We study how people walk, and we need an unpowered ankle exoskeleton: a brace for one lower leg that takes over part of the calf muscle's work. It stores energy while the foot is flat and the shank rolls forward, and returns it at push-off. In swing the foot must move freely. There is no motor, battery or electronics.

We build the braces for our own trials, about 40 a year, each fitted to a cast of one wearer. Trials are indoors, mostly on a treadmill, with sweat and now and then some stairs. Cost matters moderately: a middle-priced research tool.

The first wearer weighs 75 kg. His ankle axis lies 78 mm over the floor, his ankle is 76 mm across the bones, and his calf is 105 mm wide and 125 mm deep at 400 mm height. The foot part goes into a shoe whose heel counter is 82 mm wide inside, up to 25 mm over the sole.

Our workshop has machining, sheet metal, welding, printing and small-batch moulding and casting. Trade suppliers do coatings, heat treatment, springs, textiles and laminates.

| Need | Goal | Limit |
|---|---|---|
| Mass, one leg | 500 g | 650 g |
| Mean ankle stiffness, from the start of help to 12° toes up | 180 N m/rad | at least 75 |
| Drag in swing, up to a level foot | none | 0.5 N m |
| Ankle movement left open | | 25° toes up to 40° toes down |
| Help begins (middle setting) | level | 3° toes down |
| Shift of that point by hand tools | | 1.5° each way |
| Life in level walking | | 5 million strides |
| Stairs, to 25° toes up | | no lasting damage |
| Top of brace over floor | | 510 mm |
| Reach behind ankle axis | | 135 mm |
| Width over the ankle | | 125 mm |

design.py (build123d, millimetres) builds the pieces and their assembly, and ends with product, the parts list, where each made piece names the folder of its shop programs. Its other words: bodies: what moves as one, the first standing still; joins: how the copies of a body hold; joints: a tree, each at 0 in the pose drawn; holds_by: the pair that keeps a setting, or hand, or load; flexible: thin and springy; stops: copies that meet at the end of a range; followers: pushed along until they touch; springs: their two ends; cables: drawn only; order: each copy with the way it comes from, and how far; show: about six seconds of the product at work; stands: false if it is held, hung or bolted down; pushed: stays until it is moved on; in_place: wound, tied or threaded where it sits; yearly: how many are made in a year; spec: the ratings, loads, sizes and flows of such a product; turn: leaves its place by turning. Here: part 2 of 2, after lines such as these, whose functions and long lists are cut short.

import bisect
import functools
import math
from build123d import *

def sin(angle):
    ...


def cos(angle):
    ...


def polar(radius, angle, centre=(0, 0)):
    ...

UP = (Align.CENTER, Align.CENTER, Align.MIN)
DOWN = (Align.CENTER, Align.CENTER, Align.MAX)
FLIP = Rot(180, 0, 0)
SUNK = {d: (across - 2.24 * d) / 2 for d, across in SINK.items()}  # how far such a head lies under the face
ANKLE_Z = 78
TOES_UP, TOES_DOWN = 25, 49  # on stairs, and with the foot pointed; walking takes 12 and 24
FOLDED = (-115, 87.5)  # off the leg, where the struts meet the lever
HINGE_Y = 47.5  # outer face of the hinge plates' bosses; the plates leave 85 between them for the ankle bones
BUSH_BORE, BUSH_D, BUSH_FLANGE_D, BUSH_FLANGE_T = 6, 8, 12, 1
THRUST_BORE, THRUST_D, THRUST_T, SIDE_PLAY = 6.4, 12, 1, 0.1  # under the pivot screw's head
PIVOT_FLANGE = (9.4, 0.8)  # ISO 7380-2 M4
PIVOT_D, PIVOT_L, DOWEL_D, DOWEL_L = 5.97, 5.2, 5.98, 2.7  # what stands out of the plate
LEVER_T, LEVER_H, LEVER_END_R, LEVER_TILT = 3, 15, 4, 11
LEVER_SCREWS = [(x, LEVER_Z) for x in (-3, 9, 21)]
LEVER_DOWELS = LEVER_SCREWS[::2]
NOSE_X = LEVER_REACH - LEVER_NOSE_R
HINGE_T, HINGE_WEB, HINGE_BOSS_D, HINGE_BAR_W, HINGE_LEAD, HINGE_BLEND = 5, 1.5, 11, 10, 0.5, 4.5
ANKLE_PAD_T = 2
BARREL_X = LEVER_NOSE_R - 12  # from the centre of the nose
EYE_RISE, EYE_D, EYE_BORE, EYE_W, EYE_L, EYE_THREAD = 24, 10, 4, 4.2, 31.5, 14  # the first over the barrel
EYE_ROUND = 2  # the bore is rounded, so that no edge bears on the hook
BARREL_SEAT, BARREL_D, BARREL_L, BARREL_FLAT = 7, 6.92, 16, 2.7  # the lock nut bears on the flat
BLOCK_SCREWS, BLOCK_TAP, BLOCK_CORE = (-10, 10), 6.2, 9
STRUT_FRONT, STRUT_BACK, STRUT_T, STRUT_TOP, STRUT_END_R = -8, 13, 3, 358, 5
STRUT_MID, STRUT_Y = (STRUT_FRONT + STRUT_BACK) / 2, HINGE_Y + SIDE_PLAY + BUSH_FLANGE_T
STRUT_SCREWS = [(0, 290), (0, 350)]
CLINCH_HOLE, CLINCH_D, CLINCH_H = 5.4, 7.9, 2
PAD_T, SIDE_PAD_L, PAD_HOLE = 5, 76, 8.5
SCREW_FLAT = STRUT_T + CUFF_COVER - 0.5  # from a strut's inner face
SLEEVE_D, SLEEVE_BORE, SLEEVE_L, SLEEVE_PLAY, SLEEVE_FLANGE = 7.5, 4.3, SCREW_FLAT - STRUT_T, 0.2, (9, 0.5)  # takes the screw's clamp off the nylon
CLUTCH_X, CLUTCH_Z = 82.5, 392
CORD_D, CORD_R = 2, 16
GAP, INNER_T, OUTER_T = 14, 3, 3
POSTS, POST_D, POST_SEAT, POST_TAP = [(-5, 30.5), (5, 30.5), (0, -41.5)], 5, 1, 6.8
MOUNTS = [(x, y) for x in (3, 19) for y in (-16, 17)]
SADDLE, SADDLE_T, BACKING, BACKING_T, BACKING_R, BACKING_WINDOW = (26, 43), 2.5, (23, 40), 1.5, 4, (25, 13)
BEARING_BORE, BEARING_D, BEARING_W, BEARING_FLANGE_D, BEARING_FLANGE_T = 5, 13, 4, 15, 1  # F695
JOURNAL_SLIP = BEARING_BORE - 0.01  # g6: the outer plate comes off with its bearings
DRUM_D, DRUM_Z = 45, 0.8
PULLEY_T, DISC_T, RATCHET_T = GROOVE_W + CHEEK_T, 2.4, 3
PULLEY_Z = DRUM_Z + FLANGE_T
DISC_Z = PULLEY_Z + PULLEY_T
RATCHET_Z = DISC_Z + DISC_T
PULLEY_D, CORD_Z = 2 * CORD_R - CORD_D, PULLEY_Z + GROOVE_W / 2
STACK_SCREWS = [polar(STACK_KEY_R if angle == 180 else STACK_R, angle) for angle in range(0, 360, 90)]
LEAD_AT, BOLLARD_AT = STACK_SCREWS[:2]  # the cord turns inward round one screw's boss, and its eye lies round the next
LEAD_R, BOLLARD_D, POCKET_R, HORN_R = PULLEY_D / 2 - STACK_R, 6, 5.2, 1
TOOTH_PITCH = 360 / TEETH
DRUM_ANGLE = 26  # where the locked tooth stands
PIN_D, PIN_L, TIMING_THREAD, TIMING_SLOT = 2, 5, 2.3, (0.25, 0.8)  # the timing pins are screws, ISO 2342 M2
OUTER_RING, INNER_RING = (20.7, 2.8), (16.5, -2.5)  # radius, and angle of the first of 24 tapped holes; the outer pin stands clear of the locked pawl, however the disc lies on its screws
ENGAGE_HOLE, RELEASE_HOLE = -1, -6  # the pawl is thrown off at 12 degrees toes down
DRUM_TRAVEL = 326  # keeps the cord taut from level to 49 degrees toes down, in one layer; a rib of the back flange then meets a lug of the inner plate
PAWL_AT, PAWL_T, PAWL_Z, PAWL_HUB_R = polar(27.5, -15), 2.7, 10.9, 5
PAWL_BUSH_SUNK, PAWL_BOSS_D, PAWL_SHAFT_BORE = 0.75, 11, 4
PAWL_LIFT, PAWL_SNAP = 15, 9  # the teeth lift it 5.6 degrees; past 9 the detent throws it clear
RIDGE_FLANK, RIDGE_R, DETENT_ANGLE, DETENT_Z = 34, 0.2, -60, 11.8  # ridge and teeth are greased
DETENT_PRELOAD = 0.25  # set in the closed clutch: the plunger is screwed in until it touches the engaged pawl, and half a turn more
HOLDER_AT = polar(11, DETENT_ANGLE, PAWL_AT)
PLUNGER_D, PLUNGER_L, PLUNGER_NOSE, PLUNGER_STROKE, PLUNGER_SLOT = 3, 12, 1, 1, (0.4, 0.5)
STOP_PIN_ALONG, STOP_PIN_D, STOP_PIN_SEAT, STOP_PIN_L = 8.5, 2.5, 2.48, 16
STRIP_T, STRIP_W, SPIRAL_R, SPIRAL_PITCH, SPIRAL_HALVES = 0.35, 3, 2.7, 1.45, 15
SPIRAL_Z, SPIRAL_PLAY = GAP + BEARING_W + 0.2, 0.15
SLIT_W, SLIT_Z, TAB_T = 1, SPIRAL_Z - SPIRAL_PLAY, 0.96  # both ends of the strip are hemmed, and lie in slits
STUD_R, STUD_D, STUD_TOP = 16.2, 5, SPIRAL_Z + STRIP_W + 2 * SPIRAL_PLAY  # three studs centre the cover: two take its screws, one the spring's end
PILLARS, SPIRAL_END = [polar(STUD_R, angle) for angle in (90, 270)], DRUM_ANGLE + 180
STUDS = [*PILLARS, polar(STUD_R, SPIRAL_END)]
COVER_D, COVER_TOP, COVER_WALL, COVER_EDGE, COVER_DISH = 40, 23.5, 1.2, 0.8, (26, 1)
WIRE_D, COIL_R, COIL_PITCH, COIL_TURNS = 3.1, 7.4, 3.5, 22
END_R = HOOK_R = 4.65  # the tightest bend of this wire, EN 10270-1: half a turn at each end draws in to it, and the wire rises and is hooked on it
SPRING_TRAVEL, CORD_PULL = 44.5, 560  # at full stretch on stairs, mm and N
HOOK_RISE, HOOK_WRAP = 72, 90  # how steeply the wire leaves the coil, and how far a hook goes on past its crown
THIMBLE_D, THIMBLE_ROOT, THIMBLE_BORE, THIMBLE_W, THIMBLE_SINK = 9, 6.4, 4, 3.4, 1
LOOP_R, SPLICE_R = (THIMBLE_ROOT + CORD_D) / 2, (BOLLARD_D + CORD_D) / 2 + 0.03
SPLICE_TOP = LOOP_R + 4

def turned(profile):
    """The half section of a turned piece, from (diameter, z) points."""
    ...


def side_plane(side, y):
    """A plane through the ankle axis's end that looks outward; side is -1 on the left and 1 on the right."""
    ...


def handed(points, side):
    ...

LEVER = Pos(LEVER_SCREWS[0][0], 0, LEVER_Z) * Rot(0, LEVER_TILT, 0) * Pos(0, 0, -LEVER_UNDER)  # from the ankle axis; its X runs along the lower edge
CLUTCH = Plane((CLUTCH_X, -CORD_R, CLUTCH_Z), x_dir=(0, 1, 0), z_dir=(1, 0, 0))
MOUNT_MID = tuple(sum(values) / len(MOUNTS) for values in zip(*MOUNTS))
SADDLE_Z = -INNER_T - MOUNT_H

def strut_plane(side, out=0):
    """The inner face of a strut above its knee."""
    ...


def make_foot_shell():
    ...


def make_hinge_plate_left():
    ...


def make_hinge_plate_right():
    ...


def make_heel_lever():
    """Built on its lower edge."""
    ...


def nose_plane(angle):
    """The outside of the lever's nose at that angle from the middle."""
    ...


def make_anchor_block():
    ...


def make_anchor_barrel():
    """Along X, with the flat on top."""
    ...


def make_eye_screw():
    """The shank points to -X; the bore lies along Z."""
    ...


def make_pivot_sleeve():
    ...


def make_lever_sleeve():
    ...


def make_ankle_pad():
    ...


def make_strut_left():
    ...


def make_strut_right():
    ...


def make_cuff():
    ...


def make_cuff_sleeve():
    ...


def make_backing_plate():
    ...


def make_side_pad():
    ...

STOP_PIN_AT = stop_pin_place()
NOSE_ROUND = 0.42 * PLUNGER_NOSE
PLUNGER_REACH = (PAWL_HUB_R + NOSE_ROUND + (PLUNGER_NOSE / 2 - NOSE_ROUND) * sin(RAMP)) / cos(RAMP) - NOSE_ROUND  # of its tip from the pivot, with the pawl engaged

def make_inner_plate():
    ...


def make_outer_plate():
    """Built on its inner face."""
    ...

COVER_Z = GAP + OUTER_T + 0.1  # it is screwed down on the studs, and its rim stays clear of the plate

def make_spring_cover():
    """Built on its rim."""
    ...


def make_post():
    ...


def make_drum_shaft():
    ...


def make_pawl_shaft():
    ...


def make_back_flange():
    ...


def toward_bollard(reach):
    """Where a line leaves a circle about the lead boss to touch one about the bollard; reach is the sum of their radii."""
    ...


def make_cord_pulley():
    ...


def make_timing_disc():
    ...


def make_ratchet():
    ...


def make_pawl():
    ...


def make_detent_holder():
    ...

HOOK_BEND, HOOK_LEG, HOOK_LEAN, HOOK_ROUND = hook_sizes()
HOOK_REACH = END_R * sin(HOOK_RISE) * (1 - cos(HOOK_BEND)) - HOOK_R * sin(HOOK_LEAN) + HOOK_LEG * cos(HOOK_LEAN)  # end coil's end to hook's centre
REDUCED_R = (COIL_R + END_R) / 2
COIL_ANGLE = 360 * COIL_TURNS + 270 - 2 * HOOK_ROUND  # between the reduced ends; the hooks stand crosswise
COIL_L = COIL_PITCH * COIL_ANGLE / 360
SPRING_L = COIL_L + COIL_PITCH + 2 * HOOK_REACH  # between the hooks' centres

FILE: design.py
def hook_path():
    """The upper hook, from an end coil that ends on the X axis."""
    start, rise = Vector(END_R, 0, 0), Vector(-cos(HOOK_RISE), 0, sin(HOOK_RISE))
    plane = Plane((0, 0, HOOK_REACH), x_dir=(*polar(1, HOOK_ROUND), 0), z_dir=(*polar(1, HOOK_ROUND - 90), 0))
    knee = start + (rise * (1 - cos(HOOK_BEND)) + Vector(0, sin(HOOK_BEND), 0)) * END_R
    root, crown, tip = (plane.from_local_coords(polar(HOOK_R, angle)) for angle in (HOOK_LEAN, 90, 90 + HOOK_WRAP))
    with BuildLine() as path:
        TangentArc(start, knee, tangent=(0, 1, 0))
        Line(knee, root)
        ThreePointArc(root, crown, tip)
    return path.wire()


def hook_places():
    foot = Pos(0, 0, HOOK_REACH) * Rot(0, 0, 180 + HOOK_ROUND)
    return foot * FLIP, foot * Pos(0, 0, COIL_L + COIL_PITCH) * Rot(0, 0, COIL_ANGLE)


def wire_along(path, radius, coiled=False):
    with BuildPart() as wire:
        with BuildSketch(Plane.XZ.shift_origin((radius, 0, 0))):
            Circle(WIRE_D / 2)
        sweep(path=path, is_frenet=coiled)
    return wire.part


def make_main_spring():
    """Along Z from the centre of the lower hook."""
    ends, count = hook_places(), COIL_TURNS + 1
    hook, turn = wire_along(hook_path(), END_R), wire_along(Helix(COIL_PITCH, COIL_L / count, COIL_R), COIL_R, coiled=True)
    reduced = wire_along(Helix(COIL_PITCH, COIL_PITCH / 2, REDUCED_R), REDUCED_R, coiled=True)
    body = ends[0] * FLIP * Pos(0, 0, COIL_PITCH / 2) * Rot(0, 0, 180)
    with BuildPart() as spring:
        with Locations(*ends):
            add(hook)
        with Locations(*[end * FLIP * Pos(END_R - REDUCED_R, 0, 0) for end in ends]):
            add(reduced)
        with Locations(*[body * Pos(0, 0, k * COIL_L / count) * Rot(0, 0, k * COIL_ANGLE / count) for k in range(count)]):
            add(turn)
    return spring.part


def make_cord_thimble():
    """Centred on its origin."""
    with BuildPart() as thimble:
        Cylinder(THIMBLE_D / 2, THIMBLE_W)
        Torus(LOOP_R, CORD_D / 2, mode=Mode.SUBTRACT)
        with BuildSketch(Plane.XZ):
            with Locations((LOOP_R, 0)):
                Rectangle(CORD_D, CORD_D, align=(Align.MIN, Align.CENTER))
        revolve(axis=Axis.Z, mode=Mode.SUBTRACT)
        with Locations(Pos(0, 0, THIMBLE_W / 2), FLIP * Pos(0, 0, THIMBLE_W / 2)):
            CounterSinkHole(THIMBLE_BORE / 2, THIMBLE_BORE / 2 + THIMBLE_SINK, THIMBLE_W, 90)
    return thimble.part


# ---------------------------------------------------------------- bought parts

def button_screw(d, long):  # ISO 7380
    head_r, head_h, key = 0.95 * d, 0.55 * d, {3: 2, 4: 2.5}[d]
    with BuildPart() as part:
        with BuildSketch(Plane.XZ):
            with BuildLine():
                Polyline((0.4 * d, head_h), (0, head_h), (0, -long), (0.39 * d, -long), (d / 2, 0.12 * d - long), (d / 2, 0), (head_r, 0), (head_r, 0.08 * d))
                RadiusArc((head_r, 0.08 * d), (0.4 * d, head_h), -d)
            make_face()
        revolve(axis=Axis.Z)
        with BuildSketch(Plane.XY.offset(head_h)):
            RegularPolygon(key / 2, 6, major_radius=False)
        extrude(amount=-0.4 * d, mode=Mode.SUBTRACT)
    return part.part


def make_pivot_screw():  # ISO 7380-2
    plain = button_screw(4, 8)
    with BuildPart() as part:
        add(plain)
        with BuildSketch():
            Circle(PIVOT_FLANGE[0] / 2)
            Circle(4 / 2, mode=Mode.SUBTRACT)
        extrude(amount=PIVOT_FLANGE[1])
    return part.part


def sunk_screw(d, long):  # ISO 10642
    with BuildPart() as part:
        revolve(turned([(0, -long), (0.8 * d, -long), (d, 0.1 * d - long), (d, -0.62 * d), (2.24 * d, 0), (0, 0)]), Axis.Z)
        with BuildSketch():
            RegularPolygon({2.5: 1.5, 3: 2}[d] / 2, 6, major_radius=False)
        extrude(amount=-0.4 * d, mode=Mode.SUBTRACT)
    return part.part


def nut(d, flats, high):
    with BuildPart() as part:
        with BuildSketch():
            RegularPolygon(flats / 2, 6, major_radius=False)
            Circle(d / 2, mode=Mode.SUBTRACT)
        extrude(amount=high)
    return part.part


def ring(*profile):
    with BuildPart() as part:
        revolve(turned(profile), Axis.Z)
    return part.part


def dowel(d, long):
    return ring((0, 0), (0.8 * d, 0), (d, 0.1 * d), (d, long - 0.1 * d), (0.8 * d, long), (0, long))


def make_clinch_nut():
    return ring((4, -0.9), (CLINCH_HOLE, -0.9), (CLINCH_HOLE, 0), (CLINCH_D, 0), (CLINCH_D, CLINCH_H), (4, CLINCH_H))


def make_pivot_bush():
    return ring((BUSH_BORE, -STRUT_T), (BUSH_D - 0.6, -STRUT_T), (BUSH_D, 0.5 - STRUT_T), (BUSH_D, 0), (BUSH_FLANGE_D, 0), (BUSH_FLANGE_D, BUSH_FLANGE_T), (BUSH_BORE, BUSH_FLANGE_T))


def make_thrust_washer():
    return ring((THRUST_BORE, 0), (THRUST_D, 0), (THRUST_D, THRUST_T), (THRUST_BORE, THRUST_T))


def make_bearing_outer_ring():
    """With its balls and shields; the flange stands on z = 0."""
    return ring((7.7, 0.2), (11, 0.2), (11, 0), (BEARING_FLANGE_D, 0), (BEARING_FLANGE_D, BEARING_FLANGE_T), (BEARING_D, BEARING_FLANGE_T),
                (BEARING_D, BEARING_W - 0.2), (BEARING_D - 0.4, BEARING_W), (11, BEARING_W), (11, BEARING_W - 0.2), (7.7, BEARING_W - 0.2),
                (7.7, 2.65), (6.9, 2.65), (6.9, 1.35), (7.7, 1.35))


def make_bearing_inner_ring():
    """With the groove that the balls run in."""
    return ring((BEARING_BORE, 0), (7.6, 0), (7.6, 1.3), (6.8, 1.3), (6.8, 2.7), (7.6, 2.7), (7.6, BEARING_W), (BEARING_BORE, BEARING_W))


def make_timing_pin():
    with BuildPart() as pin:
        Cylinder(PIN_D / 2, PIN_L, align=UP)
        chamfer(pin.edges().filter_by(GeomType.CIRCLE), 0.2)
        with Locations((0, 0, PIN_L)):
            Box(2 * PIN_D, *TIMING_SLOT, align=DOWN, mode=Mode.SUBTRACT)
    return pin.part


def make_plunger_body():
    """Its nose end lies on z = 0."""
    lip = 0.15 * PLUNGER_D
    with BuildPart() as body:
        Cylinder(PLUNGER_D / 2, PLUNGER_L, align=DOWN)
        chamfer(body.edges().filter_by(GeomType.CIRCLE), 0.1 * PLUNGER_D)
        Hole(PLUNGER_NOSE / 2 + 0.05, lip)
        with Locations((0, 0, -lip)):
            Cylinder(PLUNGER_NOSE / 2 + 0.08 * PLUNGER_D, 0.7 * PLUNGER_L, align=DOWN, mode=Mode.SUBTRACT)  # room for the spring
        with Locations((0, 0, -PLUNGER_L)):
            Box(2 * PLUNGER_D, *PLUNGER_SLOT, align=UP, mode=Mode.SUBTRACT)
    return body.part


def make_plunger_pin():
    lip = 0.15 * PLUNGER_D
    with BuildPart() as pin:
        with Locations((0, 0, -lip)):
            Cylinder(PLUNGER_NOSE / 2, PLUNGER_STROKE + lip, align=UP)
            Cylinder(PLUNGER_NOSE / 2 + 0.07 * PLUNGER_D, 0.2 * PLUNGER_D, align=DOWN)  # the collar, stops under the lip
        fillet(pin.edges().filter_by(GeomType.CIRCLE).sort_by(Axis.Z)[-1], NOSE_ROUND)
    return pin.part


def make_return_spring():
    """Half turns about two centres, with a hemmed tab at each end; its coils are drawn evenly spaced."""
    halves = [((k % 2 * SPIRAL_PITCH / 2, 0), SPIRAL_R + k * SPIRAL_PITCH / 2, 180 * k) for k in range(SPIRAL_HALVES)]
    first, last = SPIRAL_R + STRIP_T / 2, halves[-1][1] - STRIP_T / 2
    with BuildPart() as spring:
        with BuildSketch():
            with BuildLine():
                inner, outer = ([CenterArc(centre, radius + way * STRIP_T / 2, start, 180) for centre, radius, start in halves] for way in (-1, 1))
                Line(inner[0] @ 0, outer[0] @ 0)
                Line(inner[-1] @ 1, outer[-1] @ 1)
            make_face()
            for end, long in ((first, SPIRAL_R + JOURNAL_SLIP / 2 - STRIP_T), (-last, STUD_R + STUD_D / 2 - STRIP_T - last)):
                with Locations((end, 0)):
                    Rectangle(long, TAB_T, align=(Align.MAX, Align.CENTER))
        extrude(amount=STRIP_W, dir=(0, 0, 1))
    return spring.part


def make_cord_eye():
    with BuildPart() as eye:
        Torus(SPLICE_R, CORD_D / 2)
    return eye.part


def make_cord_splice():
    with BuildPart() as splice:
        Torus(LOOP_R + 0.02, CORD_D / 2 - 0.02, rotation=(90, 0, 0))
        with Locations((0, 0, LOOP_R + CORD_D / 4)):
            Cone(0.7 * CORD_D, CORD_D / 2, SPLICE_TOP - LOOP_R - CORD_D / 4, align=UP)
    return splice.part


# ---------------------------------------------------------------- places

FOOT = Pos(0, 0, ANKLE_Z)
BLOCK = FOOT * LEVER * Pos(NOSE_X, 0, LEVER_H / 2)
ANCHOR_X, _, ANCHOR_Z = (BLOCK * Pos(BARREL_X, 0, 0)).position
CORD_X = CLUTCH_X + CORD_Z


def cord_line(ankle):
    """Lean and length of the line from the barrel to the drum's rim, at that angle of the ankle."""
    high = CLUTCH_Z - ANKLE_Z
    back, up = CORD_X * cos(ankle) + high * sin(ankle) - ANCHOR_X, high * cos(ankle) - CORD_X * sin(ankle) + ANKLE_Z - ANCHOR_Z
    return math.degrees(math.atan2(back, up)), math.hypot(back, up)


CORD_LEAN, CORD_SPAN = cord_line(0)
ANCHOR = Pos(ANCHOR_X, 0, ANCHOR_Z) * Rot(0, CORD_LEAN, 0)
EYE = ANCHOR * Pos(0, 0, EYE_RISE)
HOOK_INSIDE = HOOK_R - WIRE_D / 2
SPRING = EYE * Pos(0, 0, EYE_BORE / 2 + EYE_ROUND + math.sqrt((HOOK_INSIDE - EYE_ROUND) ** 2 - (EYE_W / 2 - EYE_ROUND) ** 2))
UPPER_HOOK = SPRING * Pos(0, 0, SPRING_L)
THIMBLE = UPPER_HOOK * Pos(0, 0, THIMBLE_BORE / 2 + math.sqrt(HOOK_INSIDE ** 2 - (THIMBLE_W / 2 - THIMBLE_SINK) ** 2))
SIDES = (-1, 1)


def clutch(point=(0, 0), z=0):
    return CLUTCH.location * Pos(*point, z)


def drum(point=(0, 0), z=0):
    return clutch() * Rot(0, 0, DRUM_ANGLE) * Pos(*point, z)


def timing_hole(ring, hole):
    return drum(z=RATCHET_Z - TIMING_THREAD) * Rot(0, 0, ring[1] + hole * TOOTH_PITCH) * Pos(ring[0], 0)


def spot(place):
    return [round(v, 3) for v in place.position]


def heading(place, way=(0, 0, 1)):
    return [round(v, 4) for v in (place * Pos(*way)).position - place.position]


DETENT = clutch(PAWL_AT, DETENT_Z) * Rot(0, 0, DETENT_ANGLE) * Rot(0, -90, 0)  # its Z points at the pawl
LEAD_LEAVES = toward_bollard(LEAD_R + CORD_D / 2)
CORD_WRAP = [drum(polar(SPLICE_R, LEAD_LEAVES - 90, BOLLARD_AT), CORD_Z) * Rot(0, 0, LEAD_LEAVES),
             *[drum(polar(LEAD_R + CORD_D / 2, angle, LEAD_AT), CORD_Z) * Rot(0, 0, angle) for angle in (LEAD_LEAVES, 40)],
             *[drum(polar(CORD_R, angle), CORD_Z) * Rot(0, 0, angle) for angle in (0, -DRUM_ANGLE / 2)]]
BEARINGS = [clutch() * FLIP, clutch(z=GAP)]
PAWL_BUSHES = [clutch(PAWL_AT), clutch(PAWL_AT, GAP + PAWL_BUSH_SUNK) * FLIP]

if __name__ == "__main__":
    lever_screw, cuff_screw, mount_screw = button_screw(4, 8), button_screw(4, 8), button_screw(3, 6)
    block_screw, post_screw, cover_screw, stack_screw = sunk_screw(3, 8), sunk_screw(2.5, 8), sunk_screw(2.5, 8), sunk_screw(2.5, 12)
    pivot_screw, bush, washer, clinch_nut, side_pad = make_pivot_screw(), make_pivot_bush(), make_thrust_washer(), make_clinch_nut(), make_side_pad()
    post, outer_ring, inner_ring, timing_pin = make_post(), make_bearing_outer_ring(), make_bearing_inner_ring(), make_timing_pin()
    sleeve, pivot_sleeve, lever_sleeve, ankle_pad = make_cuff_sleeve(), make_pivot_sleeve(), make_lever_sleeve(), make_ankle_pad()
    assembly = Compound(children=[
        Location() * make_foot_shell(),  # Foot shell-1
        side_plane(-1, HINGE_Y - HINGE_T).location * make_hinge_plate_left(),  # Hinge plate left-1
        side_plane(1, HINGE_Y - HINGE_T).location * make_hinge_plate_right(),  # Hinge plate right-1
        FOOT * LEVER * make_heel_lever(),  # Heel lever-1
        *[side_plane(side, HINGE_Y - HINGE_T).location * Pos(*at) * lever_sleeve for side in SIDES for at in handed(LEVER_DOWELS, side)],  # Lever sleeve
        *[side_plane(side, HINGE_Y + LEVER_T).location * Pos(*at) * lever_screw for side in SIDES for at in handed(LEVER_SCREWS, side)],  # Lever screw
        BLOCK * make_anchor_block(),  # Anchor block-1
        *[FOOT * LEVER * nose_plane(angle).location * Pos(0, 0, -SUNK[3]) * block_screw for angle in BLOCK_SCREWS],  # Block screw
        ANCHOR * Rot(0, 0, 90) * FLIP * make_anchor_barrel(),  # Anchor barrel-1
        EYE * Rot(0, -90, 0) * make_eye_screw(),  # Eye screw-1
        ANCHOR * Pos(0, 0, -BARREL_FLAT) * FLIP * nut(4, 7, 2),  # Lock nut-1
        *[side_plane(side, HINGE_Y - HINGE_T).location * pivot_sleeve for side in SIDES],  # Pivot sleeve
        *[side_plane(side, HINGE_Y + PIVOT_L).location * pivot_screw for side in SIDES],  # Pivot screw
        *[side_plane(-1, y).location * ankle_pad for y in (HINGE_Y - HINGE_T - ANKLE_PAD_T, HINGE_T - HINGE_Y)],  # Ankle pad
        *[side_plane(side, STRUT_Y + STRUT_T + SIDE_PLAY / 2).location * washer for side in SIDES],  # Thrust washer
        *[side_plane(side, STRUT_Y).location * FLIP * bush for side in SIDES],  # Pivot bush
        side_plane(-1, STRUT_Y).location * make_strut_left(),  # Strut left-1
        side_plane(1, STRUT_Y).location * make_strut_right(),  # Strut right-1
        *[strut_plane(side).location * Pos(*at) * FLIP * clinch_nut for side in SIDES for at in STRUT_SCREWS],  # Clinch nut
        Location() * make_cuff(),  # Cuff-1
        *[strut_plane(side, STRUT_T).location * Pos(*at) * sleeve for side in SIDES for at in STRUT_SCREWS],  # Cuff sleeve
        *[strut_plane(side, SCREW_FLAT + SLEEVE_FLANGE[1]).location * Pos(*at) * cuff_screw for side in SIDES for at in STRUT_SCREWS],  # Cuff screw
        strut_plane(-1, -PAD_T).location * side_pad,  # Side pad-1
        strut_plane(1).location * Rot(0, 180, 0) * side_pad,  # Side pad-2

        clutch(MOUNT_MID, SADDLE_Z - SADDLE_T - BACKING_T) * make_backing_plate(),  # Backing plate-1
        *[clutch(at, SADDLE_Z - SADDLE_T - BACKING_T) * FLIP * mount_screw for at in MOUNTS],  # Mount screw
        clutch() * make_inner_plate(),  # Inner plate-1
        clutch(z=GAP) * make_outer_plate(),  # Outer plate-1
        *[clutch(at, -POST_SEAT) * post for at in POSTS],  # Post
        *[clutch(at, SUNK[2.5] - INNER_T) * FLIP * post_screw for at in POSTS],  # Post screw
        *[clutch(at, GAP + OUTER_T - SUNK[2.5]) * post_screw for at in POSTS],  # Post screw
        *[place * outer_ring for place in BEARINGS],  # Bearing outer ring
        *[place * inner_ring for place in BEARINGS],  # Bearing inner ring
        *[place * bush for place in PAWL_BUSHES],  # Pawl bush
        drum() * make_drum_shaft(),  # Drum shaft-1
        drum(z=DRUM_Z) * make_back_flange(),  # Back flange-1
        drum(z=PULLEY_Z) * make_cord_pulley(),  # Cord pulley-1
        drum(z=DISC_Z) * make_timing_disc(),  # Timing disc-1
        drum(z=RATCHET_Z) * make_ratchet(),  # Ratchet-1
        *[drum(at, RATCHET_Z + RATCHET_T - SUNK[2.5]) * stack_screw for at in STACK_SCREWS],  # Stack screw
        drum(BOLLARD_AT, CORD_Z) * make_cord_eye(),  # Cord eye-1
        timing_hole(OUTER_RING, ENGAGE_HOLE) * timing_pin,  # Timing pin-1
        timing_hole(INNER_RING, RELEASE_HOLE) * timing_pin,  # Timing pin-2
        clutch(PAWL_AT) * make_pawl_shaft(),  # Pawl shaft-1
        clutch(PAWL_AT, PAWL_Z) * make_pawl(),  # Pawl-1
        clutch(STOP_PIN_AT, -INNER_T) * dowel(STOP_PIN_D, STOP_PIN_L),  # Stop pin-1
        clutch(HOLDER_AT) * Rot(0, 0, DETENT_ANGLE) * make_detent_holder(),  # Detent holder-1
        DETENT * Pos(0, 0, DETENT_PRELOAD - PLUNGER_REACH - PLUNGER_STROKE) * make_plunger_body(),  # Detent body-1
        DETENT * Pos(0, 0, -PLUNGER_REACH - PLUNGER_STROKE) * make_plunger_pin(),  # Detent pin-1
        drum(z=SPIRAL_Z) * make_return_spring(),  # Return spring-1
        clutch(z=COVER_Z) * make_spring_cover(),  # Spring cover-1
        *[clutch(at, COVER_TOP - SUNK[2.5]) * cover_screw for at in PILLARS],  # Cover screw
        SPRING * make_main_spring(),  # Main spring-1
        THIMBLE * Rot(90, 0, 0) * make_cord_thimble(),  # Cord thimble-1
        THIMBLE * make_cord_splice(),  # Cord splice-1
    ])


def copies(name, *numbers):
    return [f"{name}-{n}" for n in numbers]


def made(name, material, finish, **more):
    return {name: {"folder": name.lower().replace(" ", "_"), "material": material, "finish": finish, **more}}


def thread(male, d, pitch, start, end):
    return {"male": male, "d": d, "pitch": pitch, "from": list(start), "to": list(end)}


def put(names, way, travel):
    return {"put": names, "from": list(way), "travel": travel}


def stride(ankle, locked_at=None):
    """What the cord makes of the other joints, with the drum free, or locked since the ankle stood at that angle."""
    lean, span = cord_line(ankle)
    held = span if locked_at is None else cord_line(locked_at)[1]
    values = {"ankle": ankle, "hook": lean - CORD_LEAN, "drum": math.degrees((CORD_SPAN - held) / CORD_R), "stretch": span - held}
    return {joint: round(value, 1) for joint, value in values.items()}


FLAT_FOOT = 4.7  # toes down; the drum has then wound in two teeth
LOCKED, HEEL_OFF = 2.4, -12  # the pawl locks with one tooth wound in, and holds while the shank rolls forward
WEARER = 750  # N
ANKLE_MOMENT, BALL_X = 44, -135  # N m at full pull; it reaches the foot through the shell's ball and heel
CARBON, CARBON_COAT, ARAMID, ALLOY = "#2d2d2f plastic", "#2d2d2f paint", "#b4b4b0 fabric", "aluminium 7075-T6"
BEARING = {"bought": "flanged ball bearing F695ZZ 5 x 13 x 4", "material": "bearing steel 100Cr6", "finish": "ground steel"}
BUSH = {"bought": "flanged plain bush 6 x 8 x 4, flange 12, plastic", "material": "filled pa6 with solid lubricant", "finish": "dark grey plastic", "grams": 0.22}
PLUNGER = "spring plunger M3 x 12, pin, slot, steel, 1.5 to 4 N"
BACK, FRONT, LEFT, RIGHT, ABOVE, BELOW = (1, 0, 0), (-1, 0, 0), (0, -1, 0), (0, 1, 0), (0, 0, 1), (0, 0, -1)
STRUT_OUT = {side: heading(strut_plane(side).location) for side in SIDES}
STRUT_IN = {side: [-v for v in STRUT_OUT[side]] for side in SIDES}
DRUM_PARTS = ["Drum shaft-1", "Back flange-1", "Cord pulley-1", "Timing disc-1", "Ratchet-1", "Cord eye-1", *copies("Timing pin", 1, 2),
              *copies("Stack screw", 1, 2, 3, 4), *copies("Bearing inner ring", 1, 2)]
FOOT_PARTS = ["Foot shell-1", "Hinge plate left-1", "Hinge plate right-1", *copies("Ankle pad", 1, 2), "Heel lever-1", *copies("Lever sleeve", 1, 2, 3, 4),
              *copies("Lever screw", *range(1, 7)), "Anchor block-1", *copies("Block screw", 1, 2), *copies("Pivot sleeve", 1, 2), *copies("Pivot screw", 1, 2),
              *copies("Thrust washer", 1, 2)]
SHANK_PARTS = ["Cuff-1", "Strut left-1", "Strut right-1", *copies("Pivot bush", 1, 2), *copies("Clinch nut", 1, 2, 3, 4), *copies("Cuff screw", 1, 2, 3, 4),
               *copies("Cuff sleeve", 1, 2, 3, 4), *copies("Side pad", 1, 2), "Backing plate-1", *copies("Mount screw", 1, 2, 3, 4),
               "Inner plate-1", "Outer plate-1", *copies("Post", 1, 2, 3), *copies("Post screw", *range(1, 7)), *copies("Bearing outer ring", 1, 2), *copies("Pawl bush", 1, 2),
               "Stop pin-1", "Detent holder-1", "Detent body-1", "Return spring-1", "Spring cover-1", *copies("Cover screw", 1, 2)]

product = {
    "name": "Unpowered ankle exoskeleton",
    "yearly": 40,
    "pieces": {
        **made("Foot shell", "PA12", CARBON),
        **made("Hinge plate left", ALLOY, CARBON_COAT),
        **made("Hinge plate right", ALLOY, CARBON_COAT),
        **made("Heel lever", ALLOY, CARBON_COAT),
        **made("Anchor block", "aluminium 6061-T6", "#2d2d2f anodised aluminium"),
        **made("Anchor barrel", "stainless steel 303", "stainless steel", threads=[thread(False, 4, 0.7, (0, 0, BARREL_FLAT), (0, 0, -BARREL_D / 2))]),
        **made("Eye screw", "stainless steel 303", "stainless steel", threads=[thread(True, 4, 0.7, (EYE_THREAD - EYE_L, 0, 0), (-EYE_L, 0, 0))]),
        **made("Pivot sleeve", "stainless steel 303", "stainless steel"),
        **made("Lever sleeve", "stainless steel 303", "stainless steel"),
        **made("Ankle pad", "foam", "#222224 foam"),
        **made("Strut left", "aluminium 6061-T6", CARBON_COAT),
        **made("Strut right", "aluminium 6061-T6", CARBON_COAT),
        **made("Cuff", "PA12", CARBON),
        **made("Cuff sleeve", "aluminium 6061-T6", "aluminium"),
        **made("Side pad", "foam", "#222224 foam"),
        **made("Backing plate", "aluminium 6061-T6", CARBON_COAT),
        **made("Inner plate", "aluminium 6061-T6", "aluminium"),
        **made("Outer plate", "aluminium 6061-T6", "aluminium"),
        **made("Spring cover", "aluminium 6061-T6", "aluminium"),
        **made("Post", "aluminium 6061-T6", "aluminium"),
        **made("Drum shaft", "stainless steel 303", "stainless steel"),
        **made("Back flange", "aluminium 6061-T6", "aluminium"),
        **made("Cord pulley", "aluminium 6061-T6", "aluminium"),
        **made("Timing disc", "aluminium 6061-T6", "aluminium"),
        **made("Ratchet", "stainless steel 420", "steel"),
        **made("Pawl", "stainless steel 420", "steel"),
        **made("Pawl shaft", "stainless steel 303", "stainless steel"),
        **made("Detent holder", "aluminium 6061-T6", "aluminium"),
        **made("Main spring", "spring steel", "zinc steel"),  # music wire
        **made("Cord thimble", ALLOY, "aluminium"),
        # Screws and the detent are set with medium thread lock. The eye screw has its lock nut, and the timing pins seat on their shanks
        "Pivot screw": {"bought": "flanged button head screw ISO 7380-2 M4 x 8, stainless A2", "material": "stainless steel 304", "finish": "stainless steel", "grams": 1.4,
                        "threads": [thread(True, 4, 0.7, (0, 0, 0), (0, 0, -8))]},
        "Lever screw": {"bought": "ISO7380 M4x8", "finish": "stainless steel"},
        "Cuff screw": {"bought": "ISO7380 M4x8", "finish": "stainless steel"},
        "Mount screw": {"bought": "ISO7380 M3x6", "finish": "stainless steel"},
        "Block screw": {"bought": "ISO10642 M3x8", "finish": "blackened steel"},
        "Post screw": {"bought": "ISO10642 M2.5x8", "finish": "stainless steel"},
        "Cover screw": {"bought": "ISO10642 M2.5x8", "finish": "stainless steel"},
        "Stack screw": {"bought": "ISO10642 M2.5x12"},
        "Lock nut": {"bought": "ISO4035 M4", "finish": "stainless steel"},
        "Clinch nut": {"bought": "CLINCH M4", "finish": "blackened steel"},
        "Pivot bush": BUSH,
        "Pawl bush": BUSH,
        "Thrust washer": {"bought": "plastic washer M6, 6.4 x 12 x 1, thin, nylon", "material": "PA6", "finish": "black plastic", "grams": 0.09},
        "Bearing outer ring": {**BEARING, "grams": 2},
        "Bearing inner ring": {**BEARING, "grams": 0.7},
        "Timing pin": {"bought": "slotted headless screw with shank ISO 2342 M2 x 5, steel 45H", "material": "hardened steel", "finish": "blackened steel", "grams": 0.11,
                       "threads": [thread(True, 2, 0.4, (0, 0, TIMING_THREAD), (0, 0, 0))]},
        "Stop pin": {"bought": "ISO2338 2.5x16"},
        "Detent body": {"bought": PLUNGER, "material": "mild steel", "finish": "blackened steel", "grams": 0.41, "threads": [thread(True, 3, 0.5, (0, 0, -PLUNGER_L), (0, 0, 0))]},
        "Detent pin": {"bought": PLUNGER, "material": "hardened steel", "finish": "hardened steel", "grams": 0.015},
        "Return spring": {"bought": "flat spiral spring 0.35 x 3 x 370, hemmed ends, 34 N mm a turn", "material": "stainless spring steel 301", "finish": "stainless steel", "grams": 3.2, "flexible": True},
        # Both eyes and the run between them are one length of aramid cord, which the maker splices, stretches and measures on a jig
        "Cord splice": {"bought": "hollow-braided aramid cord 2 mm, 4 kN, with a spliced eye", "material": "fabric", "finish": ARAMID, "grams": 0.9},
        "Cord eye": {"bought": "spliced eye of the aramid cord", "material": "fabric", "finish": ARAMID, "grams": 0.15},
    },
    "bodies": {
        "foot": FOOT_PARTS,
        "shank": SHANK_PARTS,
        "drum": DRUM_PARTS,
        "pawl": ["Pawl-1", "Pawl shaft-1"],
        "detent": ["Detent pin-1"],
        "spring": ["Anchor barrel-1", "Eye screw-1", "Lock nut-1", "Main spring-1"],
        "thimble": ["Cord thimble-1", "Cord splice-1"],
    },
    "joins": [
        ["Hinge plate left-1", "Foot shell-1", "glue"], ["Hinge plate right-1", "Foot shell-1", "glue"],
        *[[sleeve, f"Hinge plate {hand}-1", "press"] for k, hand in ((1, "left"), (2, "right")) for sleeve in [f"Pivot sleeve-{k}", *copies("Lever sleeve", 2 * k - 1, 2 * k)]],
        ["Ankle pad-1", "Hinge plate left-1", "glue"], ["Ankle pad-2", "Hinge plate right-1", "glue"],
        ["Strut left-1", "Cuff-1", "glue"], ["Strut right-1", "Cuff-1", "glue"],  # with a tough, elastic polyurethane
        ["Pivot bush-1", "Strut left-1", "press"], ["Pivot bush-2", "Strut right-1", "press"],
        *[[nut, strut, "press"] for nut, strut in zip(copies("Clinch nut", 1, 2, 3, 4), 2 * ["Strut left-1"] + 2 * ["Strut right-1"])],
        ["Side pad-1", "Strut left-1", "glue"], ["Side pad-2", "Strut right-1", "glue"],
        *[[f"{name}-{k}", plate, "press"] for name in ("Bearing outer ring", "Pawl bush") for k, plate in ((1, "Inner plate-1"), (2, "Outer plate-1"))],
        ["Bearing inner ring-1", "Drum shaft-1", "press"],
        ["Stop pin-1", "Inner plate-1", "press"], ["Back flange-1", "Drum shaft-1", "press"], ["Pawl-1", "Pawl shaft-1", "press"],
        ["Main spring-1", "Eye screw-1", "linked"], ["Cord splice-1", "Cord thimble-1", "tie"],
    ],
    "joints": [
        # A free hinge: the wearer's leg moves it, holds it and ends its travel, in walking at 12 degrees toes up and 24 toes down.
        {"name": "ankle", "type": "hinge", "on": "foot", "moves": "shank", "at": [0, 0, ANKLE_Z], "axis": RIGHT, "range": list(FOLDED), "holds_by": "load"},
        {"name": "drum", "type": "hinge", "on": "shank", "moves": "drum", "at": spot(clutch()), "axis": BACK, "range": [0, DRUM_TRAVEL]},
        {"name": "pawl", "type": "hinge", "on": "shank", "moves": "pawl", "at": spot(clutch(PAWL_AT)), "axis": FRONT, "range": [0, PAWL_LIFT], "holds_by": ["Detent pin-1", "Pawl-1"]},
        {"name": "detent", "type": "slide", "on": "shank", "moves": "detent", "at": spot(DETENT * Pos(0, 0, -PLUNGER_REACH)), "axis": heading(DETENT, BELOW), "range": [-DETENT_PRELOAD, PLUNGER_STROKE - DETENT_PRELOAD]},
        # The spring swings on its greased barrel and stretches along the taut cord, which keeps it in line with the drum.
        # Neither has a stop: swing and stretch are those of the wearer's ankle over its whole range
        {"name": "hook", "type": "hinge", "on": "foot", "moves": "spring", "at": spot(ANCHOR), "axis": RIGHT, "range": [stride(end)["hook"] for end in (-TOES_UP, TOES_DOWN)], "holds_by": "load"},
        {"name": "stretch", "type": "slide", "on": "spring", "moves": "thimble", "at": spot(THIMBLE), "axis": heading(THIMBLE), "range": [0, SPRING_TRAVEL], "holds_by": "load"},
    ],
    "stops": [
        *[{"joint": "ankle", "at": end, "between": ["Strut left-1", "Heel lever-1"]} for end in FOLDED],
        {"joint": "drum", "at": 0, "between": ["Ratchet-1", "Pawl-1"]},
        {"joint": "drum", "at": DRUM_TRAVEL, "between": ["Back flange-1", "Inner plate-1"]},
        {"joint": "pawl", "at": PAWL_LIFT, "between": ["Pawl-1", "Stop pin-1"]},
    ],
    "followers": [
        {"joint": "pawl", "between": ["Pawl-1", "Ratchet-1", "Timing pin-1", "Timing pin-2"], "pushed": True},
        {"joint": "detent", "between": ["Detent pin-1", "Pawl-1"], "toward": -1},
    ],
    "springs": [{"copy": "Main spring-1", "from": ["spring", spot(SPRING * Pos(0, 0, -HOOK_R))], "to": ["thimble", spot(UPPER_HOOK * Pos(0, 0, HOOK_R))]},
                {"copy": "Return spring-1", "from": ["shank", spot(clutch(STUDS[-1], SPIRAL_Z + STRIP_W / 2))], "to": ["drum", spot(drum((JOURNAL_SLIP / 4, 0), SPIRAL_Z + STRIP_W / 2))]}],
    # No supply, board or sensor. The cord's inner eye lies round the bollard; it wraps the pulley and runs down to the thimble on the spring's upper hook
    "cables": [{"d": CORD_D, "finish": ARAMID, "through": [
        *[["drum", spot(place), heading(place, (0, -1, 0))] for place in CORD_WRAP],
        ["shank", [CORD_X, 0, CLUTCH_Z], BELOW], ["thimble", spot(THIMBLE * Pos(0, 0, SPLICE_TOP)), heading(THIMBLE, BELOW)]]}],
    "order": [
        {"group": "pulley", "steps": [{"put": ["Cord pulley-1"]}, put(["Cord eye-1"], FRONT, 8)]},
        {"group": "drum", "steps": [
            {"put": ["Drum shaft-1"]}, put(["Back flange-1"], BACK, 25), put(["@pulley"], BACK, 25), put(["Timing disc-1"], BACK, 25), put(["Ratchet-1"], BACK, 20),
            put(copies("Stack screw", 1, 2, 3, 4), BACK, 20), put(copies("Timing pin", 1, 2), BACK, 12)]},
        {"group": "pawl", "steps": [{"put": ["Pawl shaft-1"]}, put(["Pawl-1"], BACK, 12)]},
        {"group": "outer plate", "steps": [
            {"put": ["Outer plate-1"]}, put(["Bearing outer ring-2", "Bearing inner ring-2"], FRONT, 12), put(["Pawl bush-2"], FRONT, 12)]},
        {"group": "clutch", "steps": [
            {"put": ["Inner plate-1"]}, put(["Bearing outer ring-1", "Bearing inner ring-1"], BACK, 16), put(["Pawl bush-1"], BACK, 16),
            put(["Stop pin-1"], BACK, 16), put(copies("Post", 1, 2, 3), BACK, 22), put(copies("Post screw", 1, 2, 3), FRONT, 14),
            put(["@drum"], BACK, 25), put(["@pawl"], BACK, 30), put(["Detent holder-1"], BACK, 30),
            put(["@outer plate"], BACK, 15), put(copies("Post screw", 4, 5, 6), BACK, 16), put(["Detent body-1", "Detent pin-1"], heading(DETENT, BELOW), 14),
            put(["Return spring-1"], BACK, 8), put(["Spring cover-1"], BACK, 10), put(copies("Cover screw", 1, 2), BACK, 12)]},
        *[{"group": f"{hand} strut", "steps": [
            {"put": [f"Strut {hand}-1"]}, put(copies("Clinch nut", 2 * k - 1, 2 * k), STRUT_IN[side], 5), put([f"Pivot bush-{k}"], (0, -side, 0), 6)]}
          for k, hand, side in ((1, "left", -1), (2, "right", 1))],
        {"group": "shank", "steps": [
            {"put": ["Cuff-1"]}, put(["@clutch"], BACK, 15), put(["Backing plate-1"], FRONT, 20), put(copies("Mount screw", 1, 2, 3, 4), FRONT, 20),
            put(["@left strut"], STRUT_IN[-1], 15), put(copies("Cuff sleeve", 1, 2), STRUT_OUT[-1], 6), put(copies("Cuff screw", 1, 2), STRUT_OUT[-1], 12),
            put(["@right strut"], STRUT_IN[1], 15), put(copies("Cuff sleeve", 3, 4), STRUT_OUT[1], 6), put(copies("Cuff screw", 3, 4), STRUT_OUT[1], 12),
            put(["Side pad-1"], STRUT_IN[-1], 10), put(["Side pad-2"], STRUT_IN[1], 10)]},
        {"group": "anchor", "steps": [
            {"put": ["Anchor block-1"]}, put(["Anchor barrel-1"], LEFT, 25), put(["Eye screw-1"], heading(ANCHOR), 20), put(["Lock nut-1"], heading(ANCHOR, BELOW), 10)]},
        {"group": "lever", "steps": [
            {"put": ["Heel lever-1"]}, put(["@anchor"], heading(LEVER), 45),
            *[put([f"Block screw-{k + 1}"], heading(LEVER * nose_plane(angle).location), 14) for k, angle in enumerate(BLOCK_SCREWS)]]},
        {"put": ["Foot shell-1"]}, put(["Hinge plate left-1"], RIGHT, 12), put(["Hinge plate right-1"], LEFT, 12),
        put(["@lever"], BACK, 70), put(copies("Lever sleeve", 1, 2), RIGHT, 12), put(copies("Lever sleeve", 3, 4), LEFT, 12),
        put(copies("Lever screw", 1, 2, 3), LEFT, 14), put(copies("Lever screw", 4, 5, 6), RIGHT, 14),
        put(["@shank"], ABOVE, 30), put(["Pivot sleeve-1"], RIGHT, 14), put(["Pivot sleeve-2"], LEFT, 14),
        put(["Thrust washer-1"], LEFT, 5), put(["Pivot screw-1"], LEFT, 14), put(["Thrust washer-2"], RIGHT, 5), put(["Pivot screw-2"], RIGHT, 14),
        put(["Ankle pad-1"], RIGHT, 10), put(["Ankle pad-2"], LEFT, 10),
        {"put": ["Main spring-1"], "turn": {"at": spot(SPRING), "axis": RIGHT, "angle": 90}, "path": [[-2.5, 0, 0], [0, 0, 20]]},
        {"put": ["Cord thimble-1"], "turn": {"at": spot(UPPER_HOOK), "axis": heading(UPPER_HOOK, BACK), "angle": 90}, "path": [[0, 1.3, -2.2], [0, -12, 0]]},
        {"put": ["Cord splice-1"], "in_place": "tied"},
    ],
    # The cord ties drum, hook and stretch to the ankle, in one way while the pawl holds and in another while it is off.
    "show": [
        {"move": stride(FLAT_FOOT), "seconds": 0.5},  # heel strike to flat foot: the drum takes up slack and the pawl clicks
        {"move": stride(LOCKED), "seconds": 0.3},  # the drum turns back onto the pawl
        {"move": stride(HEEL_OFF, LOCKED), "seconds": 1.8},  # stance: the drum is locked and the spring stretches
        {"move": stride(LOCKED), "seconds": 0.8},  # push-off: the spring recoils
        {"move": stride(20), "seconds": 1},  # toe-off: the inner timing pin lifts the pawl
        {"move": stride(0), "seconds": 1.6},  # swing: the cord pays out, and the outer pin tips the pawl back on
    ],
    "stands": False,  # worn on the leg, with the foot shell in the shoe
    "spec": {
        "grams": 500,
        "loads": [{"on": "Eye screw-1", "newtons": CORD_PULL, "way": heading(ANCHOR)}, {"joint": "drum", "newton_metres": CORD_PULL * CORD_R / 1000},
                  {"on": "Foot shell-1", "newtons": round(1000 * ANKLE_MOMENT / -BALL_X), "way": ABOVE, "at": [BALL_X, 0, 0]},
                  {"on": "Foot shell-1", "newtons": WEARER, "way": BELOW, "at": [18, 0, 2.5]}],
    },
}
